Shops, archives and stockrooms often have ceiling lights that ignore the aisles between their steel shelving, so the shelves stand in shadow. They need a metal support frame that stands on two facing racks, bridges the aisle and carries a lighting track along its middle for one bay. The installer fits it with hand tools and does not drill the racks. An electrician then screws the track to its underside, wires it and earths it. Use is indoors and dry, and nothing moves afterwards.

This is a cheap catalogue accessory, and price decides sales. Volume is 5,000 sets a year. The maker cuts, presses, rolls, bends, welds, machines and coats steel, and buys in fasteners, castings, extrusions and plastic mouldings.

The rack uprights are lipped steel channels with 8 mm lips, open at the top and back, with the flat web toward the aisle:

- Light: 40 mm wide, 30 mm deep, 1.6 mm wall. Two M6 bolt holes 19 mm apart, 37 mm below the top.
- Medium: 55 x 55 mm, 2 mm wall. Two M6 bolt holes 25 mm apart, 48 mm below the top.

| Need | Target or limit |
|---|---|
| Aisle width | 800 to 1,200 mm in 100 mm steps, each up to 10 mm out |
| Upright centres along the aisle | 1,500 mm medium, 1,460 mm light; one set fits both |
| Track and lamps | 10 kg, spread evenly; no yield at 15 kg |
| Added hand pull on the light's support | 250 N, no yield |
| Sag under 10 kg | 5 mm at most |
| Light off the aisle's middle | 15 mm at most |
| Track face | flat, 30 mm wide, at least 240 mm above rack top |
| Frame top above rack top | 400 mm at most |
| Projection into the aisle below rack top | 15 mm at most |
| Rack depth, not to be overhung | 300 mm |
| Packing | pieces to 1,700 mm long and 100 mm deep; 12 kg in all |

The designer's answer:

**What the loads and racks ask for**

Ten kilograms is 98 N, which is little for steel. The harder case is a person pulling down with 250 N while fitting lamps. At the middle of the bay that bends the lighting beam. At one end nearly all of it goes into one crossing of the aisle. With that crossing's share of the lamps and hanging parts, about 60 N, the worst hanging load is 310 N.

The rest is fit: five aisle widths, two upright sections and two upright spacings, all from one set.

**Two portals, one at each end of the bay**

Uprights stand only at the ends of a bay. A single portal would save half the steel over the aisle, but the beam would then reach out 1,500 mm from one end. With the section chosen below, it would sag 98 x 1500³ / (8 x 210,000 x 20,000) = 9.8 mm, and the limit is 5 mm. Two portals with the beam hung between them bring that down to about 1 mm, so no third support is needed.

Welded portals would be stiff, but they are over 300 mm deep in the carton and fixed in width. Each portal is therefore a tie bolted across two posts.

**One tie length for five aisles**

A telescopic tie would never overhang the racks, but it doubles the long pieces and adds a clamp. A fixed tie works if its length suits both extremes. With the foot bracket described below, each post's axis stands 15 mm behind the upright's web, and its end plates reach 50 mm further over the shelving.

- At 1,200 mm the plates end 665 mm from the middle, plus up to 7 mm of adjustment.
- At 800 mm the back of the rack is 700 mm from the middle.

The tie is 1,350 mm long, or 675 mm each way. Its slots lie in pairs 35 mm apart, at 415 and 450, 515 and 550, and 615 and 650 mm from the middle. These pairs give 800, 1,000 and 1,200 mm. Moving only one post gives 900 and 1,100 mm and puts the aisle's middle 50 mm off the tie's, so the hanging hole is repeated 50 mm to each side.

Each slot is 20 mm long for an 8 mm bolt. That gives 6 mm either way at each post, or 12 mm on the aisle. Separate slots also stop a slipping bolt within 12 mm, which one long slot would not.

**Posts that a spanner can get into**

Tie and post share one lipped channel, 40 x 40 x 1.5 mm with 8 mm lips, in S235. Making these sections and the lighting channel in 2 mm sheet would add about 2.7 kg and pass the 12 kg limit.

The tie lies open side up, so its flat floor sits on the posts and bolts drop in from above. With 310 N at the middle of a 1,230 mm span, the moment is 95 N m. At the hanging hole the section modulus is about 1,600 mm³, which gives 60 MPa.

Each post is 289 mm long, with a 70 x 40 x 3 mm tab welded over each end. Two M8 bolts per tab stop the post from swivelling. One is on the post's axis and the other is 35 mm away, outside the post. The post's 24 mm wide opening faces the outer bolt and lets the inner bolt, its 18 mm washer and a ring spanner in.

**Sitting on two kinds of upright**

The bracket is a 5 mm S235 angle, 42 mm wide. Its level leg lies on the upright's top and carries the weight. A nut under the inner bolt would have to be held inside the upright, so the leg is tapped M8, with four turns of thread.

A 5 mm plate needs a bend radius of about 5 mm, and the upright's edge would ride up on a plain bend. The hanging leg therefore steps in by 5 mm below the bend. The web lies against the leg and its top edge meets flat plate.

Two slanted slots run from 19 mm apart at 37 mm below the rack top to 25 mm apart at 48 mm, and so meet both hole patterns. The M6 bolt heads face the aisle and stand 11.5 mm out from the web. Turned round, the bolt ends would stand out more than 20 mm.

**A beam with no bolt under the track**

Bolts through the beam's floor would stand in the way of the track. The lighting channel is open upward instead, and hangs by its lips. It measures 41.6 x 31.6 x 1.2 mm with 10 mm lips, and has 26% less steel per metre than the tie section. That costs a second set of rolls.

Its section modulus is 1,078 mm³. Lamps give 98 x 1500 / 8 / 1078 = 17 MPa, and the hand pull adds 250 x 1500 / 4 / 1078 = 87 MPa.

At each end a connector slides inside the channel and a cover lies on top. Two M6 bolts squeeze the lips between them. At 2.5 N m a bolt pulls about 2 kN (2.5 / (0.2 x 0.006)). Four bolts at a friction of 0.15 hold 1.2 kN lengthwise, counting one face only.

The channel needs no clamp holes, so one 1,460 mm length suits both spacings. It covers 80 mm of each connector at 1,500 mm and 100 mm at 1,460 mm.

A third M6 bolt hangs the connector from the tie. The lips may stop short of it, so a seat as high as a lip is thick is pressed up round its thread. Tie, cover and connector then clamp solid. A small peg beyond the seat stops a slack channel after 29.5 mm, with 50 mm of connector still inside the other end.

**Making 5,000 sets a year**

- **Tie and lighting channel:** punched in the coil, roll formed, cut off and powder coated. Inside radii are one thickness.
- **Post:** cut square from the tie's section, MIG welded to its tabs in a jig, then coated. The open side lets powder in.
- **Tab:** pierced and blanked, with rounded corners.
- **Bracket:** progressive die, tapped, then zinc plated at about 8 µm, which leaves the threads usable. Powder at 70 µm would clog them.
- **Connector:** progressive die in soft DC01, 3 mm thick, because the seat and peg are pressed up. Its threads are tapped after forming and masked from powder.
- **Cover:** 2.5 mm S235, pierced and formed in a die, then powder coated.

Bought parts are sixteen M8 x 20 and fourteen M6 x 25 bolts with captive washers, and eight serrated flange nuts of each size.

**Putting it up**

1. Bolt the brackets to the uprights.
2. Stand the posts on them with the tabs over the shelving, and tighten each inner bolt first.
3. Lay on the ties and bolt them down. The inner nuts go in through the posts' open sides.
4. On the floor, fit connectors, covers and clamp bolts to the channel.
5. Lift the channel, fit the two hanging bolts from above and tighten everything.

Off the racks, the set also goes together with the tabs pointing inward and the posts flush with the tie ends, the bolts 5 mm off the slot centres. It is laid out that way here, with the rack nuts run on part way.

**Check against the brief**

- **Aisles:** met, 800 to 1,200 mm in 100 mm steps, with 12 mm of adjustment.
- **Both uprights and spacings:** met.
- **No yield at 15 kg:** to be tested. The channel works out at 26 MPa.
- **Hand pull:** to be tested. The channel reaches 104 MPa with the lamps on. The tie's floor round the hanging bolt is the weak place, at an estimated 130 MPa.
- **Sag:** met by calculation. Lamps bend the channel 1.0 mm and the ties 0.2 mm.
- **Light off the middle:** met, under 9 mm with all play one way.
- **Track face:** met, 266 mm above the racks and 36.8 mm flat.
- **Frame top:** met, 340 mm.
- **Projection into the aisle:** met, 11.5 mm.
- **Rack depth:** met. The tie reaches 282 mm at worst.
- **Packing:** met. The longest piece is 1,460 mm, none is over 100 mm deep, and the set weighs 9.9 kg.
- **Price:** not costed. Steel, bought parts, labour and tooling have to be added up for 5,000 sets a year before the design is released.

Four weak spots remain, and the first must be mended before release:

- The clamp bolts must stay near 2.5 N m. The connector's flange is estimated to dish above 2.3 kN a bolt. That is about 2.8 N m, which a hand spanner easily passes, so the flange must be made thicker or stiffer, and the cover, which would bend soon after, with it.
- The inner bolts at the posts' feet turn only in short swings of the spanner.
- The seat and peg make each connector an end piece, so a run of several bays needs a plain one at its joints.
- Apart from the two punched end holes, the track holes are drilled through the coating on site, and earthing is left to the electrician.

design.py (build123d, millimetres) builds the pieces and their assembly, and ends with product, the parts list, where each made piece names the folder of its shop programs. Its other words: bodies: what moves as one, the first standing still; joins: how the copies of a body hold; order: each copy with the way it comes from, and how far; stands: false if it is held, hung or bolted down; mounted: what a wall, door or bench holds; carries: the load of its use; yearly: how many are made in a year; spec: the ratings, loads, sizes and flows of such a product.

FILE: design.py
"""Over-aisle lighting frame: two portals on rack brackets carry a channel for a lighting track."""
from math import radians, tan

from build123d import *


# Frame
BAY = 1500  # tie centre to tie centre: a standard shelf bay
RISE = 300  # rack top, where the bracket's level leg lies, to the tie's underside
M6, M8 = 6, 8
PITCH = {M6: 1, M8: 1.25}
CLEAR_M6, CLEAR_M8 = 7, 9
CORNER_R = 3

# Tie and post: one rolled section
SECTION, SECTION_LIP = 40, 8
SECTION_T = 1.5
TIE_L = 1350
AISLES = (800, 1000, 1200)  # a pair of slots at each end for each width, with the tabs turned outward
TIE_SLOT_L = 20
HANGER_PITCH = 50  # side holes centre the light in aisles of 900 and 1100

# Tab, welded over each end of a post
TAB_L, TAB_T = 70, 3
TAB_PITCH = 35  # the inner bolt stands inside the post and is tightened first, through its open side

# Bracket, for rack uprights of lipped channel 40 x 30 x 8 and 55 x 55 x 8: it lies against the web and on the top end.
# The uprights are open at the top and back, so the foot bolts' ends hang free inside them or between their lips.
BRACKET_H, BRACKET_T = 62, 5
BRACKET_W = 42  # wider than the post, for a web of one thickness beside the slots
BRACKET_R = 5  # the hanging leg steps in by this radius, so the upright's top edge clears the bend and seats flat
STEP_DOWN, STEP_ANGLE = 17.5, 30  # the step's upper corner below the top, and its slope
BRACKET_CORNER_R = 5
RACK_SLOT_TOP = (9.5, 42)  # from the middle and down from the top: the light rack's pin holes
RACK_SLOT_END = (12.5, 53)  # the slots splay to meet the wider upright's holes
RACK_GRIP = 10  # the nuts are run on part way; on a rack they close on the upright's web

# Lighting channel
CHANNEL_W, CHANNEL_H, CHANNEL_LIP = 41.6, 31.6, 10
CHANNEL_T = 1.2
CHANNEL_L = BAY - SECTION  # from tie's edge to tie's edge
CHANNEL_HOLE_IN = 120  # clear of the connector, for the track's end screws; the fitter drills the rest to suit

# Connector and cover: two bolts at 2.5 N m squeeze the channel's lips between them, the third hangs them from the tie
CLAMP_PITCH = 40
CLAMP_L = 3 * CLAMP_PITCH
CONNECTOR_W, CONNECTOR_H, CONNECTOR_T, CONNECTOR_R = 37.5, 28, 3, 2
CONNECTOR_BACK = 19  # bolt line to the back of the web
CONNECTOR_HOLE_D = 9  # in the lower flange
SEAT_D = 16  # pressed up as high as a lip is thick, so the hanging bolt clamps tie, cover and connector solid
STOP_D, STOP_X, STOP_PAST = 5, -13, 12  # a half-sheared peg past the hanging bolt stops the lip of a slack channel
COVER_H, COVER_R = 30, 2.5
COVER_T = 2.5  # bridges the gap between the lips under the bolts' washers
COVER_PLAY = 0.5  # side leg to the channel's wall
COVER_HOLE_IN = 15

# Bought: JIS B 1187 bolts with captive washers (across, thick), DIN 6923 serrated flange nuts
BOLT_M6 = dict(d=M6, length=25, flats=10, head=4, spring=(12.2, 1.5), plain=(13, 1))
BOLT_M8 = dict(d=M8, length=20, flats=13, head=5.5, spring=(15.4, 2), plain=(18, 1.6))
NUT_M6 = dict(d=M6, flats=10, height=6, flange=14.2, edge=1.1)
NUT_M8 = dict(d=M8, flats=13, height=8, flange=17.9, edge=1.2)

# Worked out
POST_L = RISE - BRACKET_T - 2 * TAB_T
POST_X = TIE_L / 2 - SECTION / 2
TIE_Z = BRACKET_H - BRACKET_T + RISE
LIP_Z = TIE_Z - COVER_T
RACK_FACE = SECTION / 2 - BRACKET_R  # post's axis to the upright's web
STEP_RUN = BRACKET_R / tan(radians(STEP_ANGLE))
TAB_HOLES = [(0, 0), (TAB_PITCH, 0)]
TIE_SLOTS = [(side * (aisle / 2 + RACK_FACE + x), 0) for side in (-1, 1) for aisle in AISLES for x, _ in TAB_HOLES]
TIE_HOLES = [(k * HANGER_PITCH, 0) for k in (-1, 0, 1)]
CLAMP_HOLES = [(0, k * CLAMP_PITCH) for k in (-1, 0, 1)]  # the first takes the hanging bolt
CLAMP_Y = BAY / 2 - CLAMP_PITCH
STOP = (STOP_X, -CLAMP_PITCH - STOP_PAST)
CHANNEL_HOLES = [(side * (CHANNEL_L / 2 - CHANNEL_HOLE_IN), 0) for side in (-1, 1)]
CHANNEL_SLOT_RUN = SECTION / 2  # keeps the connector's inner hole open, also in a light rack's shorter bay
CHANNEL_SLOTS = [(side * (CLAMP_Y - CLAMP_PITCH - CHANNEL_SLOT_RUN / 2), 0) for side in (-1, 1)]
COVER_BACK = CHANNEL_W / 2 + COVER_PLAY + COVER_T
UP = (Align.CENTER, Align.CENTER, Align.MIN)


def lipped_channel(length, width, height, lip, t):
    """Along x, floor on z = 0, open upward; inside radii of one thickness."""
    with BuildPart() as channel:
        with BuildSketch(Plane.YZ):
            with Locations((0, height / 2)):
                RectangleRounded(width, height, 2 * t)
                RectangleRounded(width - 2 * t, height - 2 * t, t, mode=Mode.SUBTRACT)
            with Locations((0, height)):
                Rectangle(width - 2 * lip, height, mode=Mode.SUBTRACT)
        extrude(amount=length / 2, both=True)
    return channel.part


def bent_angle(mid_line, length, t, r, corner_r):
    """Along y; the sheet's mid-line runs in x and z from the level leg's tip to the hanging leg's foot."""
    with BuildPart() as angle:
        with BuildSketch(Plane.XZ):
            with BuildLine():
                FilletPolyline(mid_line, radius=r + t / 2)
            trace(line_width=t)
        extrude(amount=length / 2, both=True)
        fillet(angle.edges().filter_by(Axis.Z).sort_by_distance((mid_line[0][0], 0, 0))[:2], corner_r)
        fillet(angle.edges().filter_by(Axis.X).group_by(Axis.Z)[0], corner_r)
    return angle.part


def make_tie():
    with BuildPart() as tie:
        add(lipped_channel(TIE_L, SECTION, SECTION, SECTION_LIP, SECTION_T))
        with BuildSketch():
            with Locations(TIE_SLOTS):
                SlotOverall(TIE_SLOT_L, CLEAR_M8)
            with Locations(TIE_HOLES):
                Circle(CLEAR_M6 / 2)
        extrude(amount=SECTION_T, mode=Mode.SUBTRACT)
    return tie.part


def make_post():
    return lipped_channel(POST_L, SECTION, SECTION, SECTION_LIP, SECTION_T)


def make_channel():
    with BuildPart() as channel:
        add(lipped_channel(CHANNEL_L, CHANNEL_W, CHANNEL_H, CHANNEL_LIP, CHANNEL_T))
        with BuildSketch():
            with Locations(CHANNEL_SLOTS):
                SlotCenterToCenter(CHANNEL_SLOT_RUN, CLEAR_M6)
            with Locations(CHANNEL_HOLES):
                Circle(CLEAR_M6 / 2)
        extrude(amount=CHANNEL_T, mode=Mode.SUBTRACT)
    return channel.part


def make_tab():
    """Origin on the post's axis; it overhangs toward +x."""
    with BuildPart() as tab:
        with BuildSketch():
            with Locations(((TAB_L - SECTION) / 2, 0)):
                RectangleRounded(TAB_L, SECTION, CORNER_R)
            with Locations(TAB_HOLES):
                Circle(CLEAR_M8 / 2, mode=Mode.SUBTRACT)
        extrude(amount=TAB_T)
    return tab.part


def make_bracket():
    """Origin on the post's axis, on the top face."""
    half = BRACKET_T / 2
    knee, leg = -SECTION / 2 - half, -RACK_FACE - half
    mid_line = [(TAB_L - SECTION / 2, -half), (knee, -half), (knee, -STEP_DOWN), (leg, -STEP_DOWN - STEP_RUN), (leg, -BRACKET_H)]
    with BuildPart() as bracket:
        add(bent_angle(mid_line, BRACKET_W, BRACKET_T, BRACKET_R, BRACKET_CORNER_R))
        with Locations(TAB_HOLES):
            Hole(M8 / 2, BRACKET_T)  # tapped M8
        with BuildSketch(Plane.YZ.offset(leg - half)):
            for side in (-1, 1):
                SlotArc(Edge.make_line(*[(side * y, -down) for y, down in (RACK_SLOT_TOP, RACK_SLOT_END)]), CLEAR_M6)
        extrude(amount=BRACKET_T, mode=Mode.SUBTRACT)
    return bracket.part


def make_connector():
    """A U on its side, open toward -x; origin at the middle hole, on the top face."""
    t, r = CONNECTOR_T, CONNECTOR_R
    with BuildPart() as connector:
        with BuildSketch(Plane.XZ):
            with Locations((CONNECTOR_BACK - CONNECTOR_W, -CONNECTOR_H / 2)):
                RectangleRounded(2 * CONNECTOR_W, CONNECTOR_H, r + t)
                RectangleRounded(2 * (CONNECTOR_W - t), CONNECTOR_H - 2 * t, r, mode=Mode.SUBTRACT)
            split(bisect_by=Plane.YZ.offset(CONNECTOR_BACK - CONNECTOR_W))
        extrude(amount=CLAMP_L / 2, both=True)
        fillet(connector.edges().filter_by(Axis.Z).group_by(Axis.X)[0], CORNER_R)
        for z, mode in ((0, Mode.ADD), (-t, Mode.SUBTRACT)):  # each form stands up above and leaves its hollow below
            with Locations((*CLAMP_HOLES[0], z)):
                Cone(SEAT_D / 2 + CHANNEL_T, SEAT_D / 2, CHANNEL_T, align=UP, mode=mode)
            with Locations((*STOP, z)):
                Cylinder(STOP_D / 2, CHANNEL_T, align=UP, mode=mode)
        with Locations(CLAMP_HOLES):
            Hole(M6 / 2, t)  # tapped M6
        with Locations((0, 0, -CONNECTOR_H)), Locations(CLAMP_HOLES[::2]):
            Hole(CONNECTOR_HOLE_D / 2, t)
    return connector.part


def make_cover():
    """Origin at the middle slot's round end, on the top face."""
    half = COVER_T / 2
    mid_line = [(-CHANNEL_W / 2, -half), (COVER_BACK - half, -half), (COVER_BACK - half, -COVER_H)]
    with BuildPart() as cover:
        add(bent_angle(mid_line, CLAMP_L, COVER_T, COVER_R, CORNER_R))
        with BuildSketch(), Locations(CLAMP_HOLES):
            SlotCenterPoint((-CHANNEL_W / 2, 0), (0, 0), CLEAR_M6)  # open, to slide in under started bolts
        extrude(amount=-COVER_T, mode=Mode.SUBTRACT)
        mouths = cover.edges().filter_by(Axis.Z).group_by(Axis.X)[0]
        fillet(mouths.sort_by(Axis.Y)[1:-1], CORNER_R)
        with Locations(Plane.YZ.offset(COVER_BACK)), Locations((0, -COVER_H / 2)):
            with GridLocations(CLAMP_L - 2 * COVER_HOLE_IN, 0, 2, 1):
                Hole(CLEAR_M6 / 2, COVER_T)
    return cover.part


def make_bolt(d, length, flats, head, spring, plain):
    """The plain washer bears on z = 0; the shank points down."""
    under_head = plain[1] + spring[1]
    with BuildPart() as bolt:  # one solid with its washers, the spring washer unsplit
        with BuildSketch(Plane.XY.offset(under_head)):
            RegularPolygon(flats / 2, 6, major_radius=False)
        extrude(amount=head)
        with Locations((0, 0, under_head)):
            Cone(0.475 * flats + 1.732 * head, 0.475 * flats, head, align=UP, mode=Mode.INTERSECT)
        Cylinder(plain[0] / 2, plain[1], align=UP)
        Cylinder(spring[0] / 2, under_head, align=UP)
        with Locations((0, 0, under_head - length)):
            Cylinder(d / 2, length, align=UP)
        chamfer(bolt.edges().sort_by(Axis.Z)[0], 0.1 * d)
    return bolt.part


def make_nut(d, flats, height, flange, edge):
    """The flange bears on z = 0."""
    with BuildPart() as nut:  # teeth under the flange left off
        with BuildSketch():
            RegularPolygon(flats / 2, 6, major_radius=False)
        extrude(amount=height)
        Cone(0.475 * flats + 1.732 * height, 0.475 * flats, height, align=UP, mode=Mode.INTERSECT)
        Cylinder(flange / 2, edge, align=UP)
        with Locations((0, 0, edge)):
            Cone(flange / 2, flats / 2, 0.22 * (flange - flats), align=UP)
        Cylinder(d / 2, height, align=UP, mode=Mode.SUBTRACT)
    return nut.part


if __name__ == "__main__":
    tie, post, tab, bracket = make_tie(), make_post(), make_tab(), make_bracket()
    channel, connector, cover = make_channel(), make_connector(), make_cover()
    bolt6, bolt8 = make_bolt(**BOLT_M6), make_bolt(**BOLT_M8)
    nut6, nut8 = make_nut(**NUT_M6), make_nut(**NUT_M8)

    ends = (-1, 1)
    # Front left, front right, back left, back right; each with +x toward the portal's middle
    corners = [Location((side * POST_X, end * BAY / 2, 0), (0, 0, turn)) for end in ends for side, turn in ((-1, 0), (1, 180))]
    tab_holes = [corner * Pos(*hole) for corner in corners for hole in TAB_HOLES]
    rack_holes = [corner * Pos(-RACK_FACE, side * RACK_SLOT_END[0], BRACKET_H - RACK_SLOT_END[1]) for corner in corners for side in (-1, 1)]

    assembly = Compound(children=[
        *[corner * Pos(Z=BRACKET_H) * bracket for corner in corners],  # Bracket
        *[corner * Pos(-SECTION / 2, 0, (BRACKET_H + TIE_Z) / 2) * Rot(Y=90) * post for corner in corners],  # Post
        *[corner * Pos(Z=z) * tab for corner in corners for z in (BRACKET_H, TIE_Z - TAB_T)],  # Tab
        *[Pos(0, end * BAY / 2, TIE_Z) * tie for end in ends],  # Tie
        Pos(Z=LIP_Z - CHANNEL_H) * Rot(Z=90) * channel,  # Lighting channel-1
        *[Rot(Z=turn) * Pos(0, -CLAMP_Y, LIP_Z - CHANNEL_T) * connector for turn in (0, 180)],  # Connector
        *[Pos(0, end * CLAMP_Y, TIE_Z) * cover for end in ends],  # Cover
        *[hole * Pos(Z=BRACKET_H + TAB_T) * bolt8 for hole in tab_holes],  # Bolt M8
        *[hole * Pos(Z=TIE_Z + SECTION_T) * bolt8 for hole in tab_holes],  # Bolt M8
        *[hole * Pos(Z=TIE_Z - TAB_T) * Rot(X=180) * nut8 for hole in tab_holes],  # Flange nut M8
        *[hole * Pos(X=-BRACKET_T) * Rot(Y=-90) * bolt6 for hole in rack_holes],  # Bolt M6
        *[hole * Pos(X=RACK_GRIP) * Rot(Y=90) * nut6 for hole in rack_holes],  # Flange nut M6
        *[Pos(0, end * CLAMP_Y - end * k * CLAMP_PITCH, TIE_Z) * bolt6 for end in ends for k in (0, 1)],  # Bolt M6
        *[Pos(0, end * BAY / 2, TIE_Z + SECTION_T) * bolt6 for end in ends],  # Bolt M6
    ])


def copies(piece, numbers):
    return [f"{piece}-{n}" for n in numbers]


def thread(d, male, z0, z1):
    return [{"male": male, "d": d, "pitch": PITCH[d], "from": [0, 0, z0], "to": [0, 0, z1]}]


def bought_bolt(size, grams):
    d, length = size["d"], size["length"]
    return {"bought": f"hexagon bolt M{d} x {length} with captive spring and plain washers, zinc plated, JIS B 1187",
            "material": "steel, class 4.8", "finish": "zinc steel", "grams": grams,
            "threads": thread(d, True, 0, size["spring"][1] + size["plain"][1] - length)}


def bought_nut(size, grams):
    return {"bought": f"serrated flange nut M{size['d']}, class 8, zinc plated, DIN 6923",
            "material": "steel, class 8", "finish": "zinc steel", "grams": grams,
            "threads": thread(size["d"], False, 0, size["height"])}


GREY = "#8f8c7c paint"
ABOVE, BELOW = [0, 0, 1], [0, 0, -1]
INWARD = {1: 1, 2: -1, 3: 1, 4: -1}  # along x, for each corner
BOLT_LIFT = 25

order = []
for n, inward in INWARD.items():
    first, second = 2 * n - 1, 2 * n
    order += [
        {"group": f"post {n}", "steps": [  # MIG welded in a jig
            {"put": [f"Post-{n}"]},
            {"put": [f"Tab-{first}"], "from": BELOW, "travel": 20},
            {"put": [f"Tab-{second}"], "from": ABOVE, "travel": 20}]},
        {"put": [f"Bracket-{n}"], "from": ABOVE, "travel": 70},
        {"put": copies("Bolt M6", (first, second)), "from": [-inward, 0, 0], "travel": 30},
        {"put": copies("Flange nut M6", (first, second)), "from": [inward, 0, 0], "travel": 20},
        {"put": [f"@post {n}"], "from": ABOVE, "travel": 30},
        {"put": [f"Bolt M8-{first}"], "path": [[0, 0, BOLT_LIFT], [inward * TAB_L, 0, 0]]},
        {"put": [f"Bolt M8-{second}"], "from": ABOVE, "travel": BOLT_LIFT}]
order += [
    {"put": ["Tie-1", "Tie-2"], "from": ABOVE, "travel": 30},
    # The nuts inside the posts hold by their teeth while a socket turns the bolts from above
    {"put": copies("Bolt M8", (9, 11, 13, 15)), "from": ABOVE, "travel": 60},
    *[{"put": [f"Flange nut M8-{2 * n - 1}"], "path": [[0, 0, -BOLT_LIFT], [inward * TAB_L, 0, 0]]} for n, inward in INWARD.items()],
    {"put": copies("Bolt M8", (10, 12, 14, 16)), "from": ABOVE, "travel": 60},
    {"put": copies("Flange nut M8", (2, 4, 6, 8)), "from": BELOW, "travel": BOLT_LIFT},
    {"group": "channel", "steps": [  # put together on the floor, then lifted under the ties
        {"put": ["Lighting channel-1"]},
        {"put": ["Connector-1"], "from": [0, -1, 0], "travel": CLAMP_L},
        {"put": ["Connector-2"], "from": [0, 1, 0], "travel": CLAMP_L},
        {"put": ["Cover-1", "Cover-2"], "from": [1, 0, 0], "travel": 50},
        {"put": copies("Bolt M6", range(9, 13)), "from": ABOVE, "travel": BOLT_LIFT}]},
    {"put": ["@channel"], "from": BELOW, "travel": 50},
    {"put": copies("Bolt M6", (13, 14)), "from": ABOVE, "travel": 70}]

product = {
    "name": "Over-aisle lighting frame for steel shelving",
    "yearly": 5000,
    "pieces": {
        "Tie": {"folder": "tie", "material": "mild steel S235", "finish": GREY},
        "Post": {"folder": "post", "material": "mild steel S235", "finish": GREY},
        "Tab": {"folder": "tab", "material": "mild steel S235", "finish": GREY},
        "Bracket": {"folder": "bracket", "material": "mild steel S235", "finish": "zinc steel"},
        "Lighting channel": {"folder": "channel", "material": "mild steel S235", "finish": GREY},
        "Connector": {"folder": "connector", "material": "steel DC01", "finish": GREY},
        "Cover": {"folder": "cover", "material": "mild steel S235", "finish": GREY},
        "Bolt M6": bought_bolt(BOLT_M6, 9),
        "Bolt M8": bought_bolt(BOLT_M8, 17),
        "Flange nut M6": bought_nut(NUT_M6, 3.8),
        "Flange nut M8": bought_nut(NUT_M8, 7.9),
    },
    "bodies": {"frame": []},  # nothing moves in use; aisle and bay are set by bolting, not by joints
    "joins": [[f"Tab-{2 * n - k}", f"Post-{n}", "weld"] for n in INWARD for k in (1, 0)],  # MIG seams, beads not drawn
    "order": order,
    "stands": False,
    # Each bolt and its nut clamp a bracket to a rack upright; the racks and their grip on the nuts are left out
    "mounted": copies("Bracket", INWARD) + copies("Bolt M6", range(1, 9)),
    "carries": [{"on": ["Lighting channel-1"], "newtons": 98}],  # 10 kg of track and lamps, evenly spread
    "spec": {"grams": 9900},  # the set for a 1500 bay
}
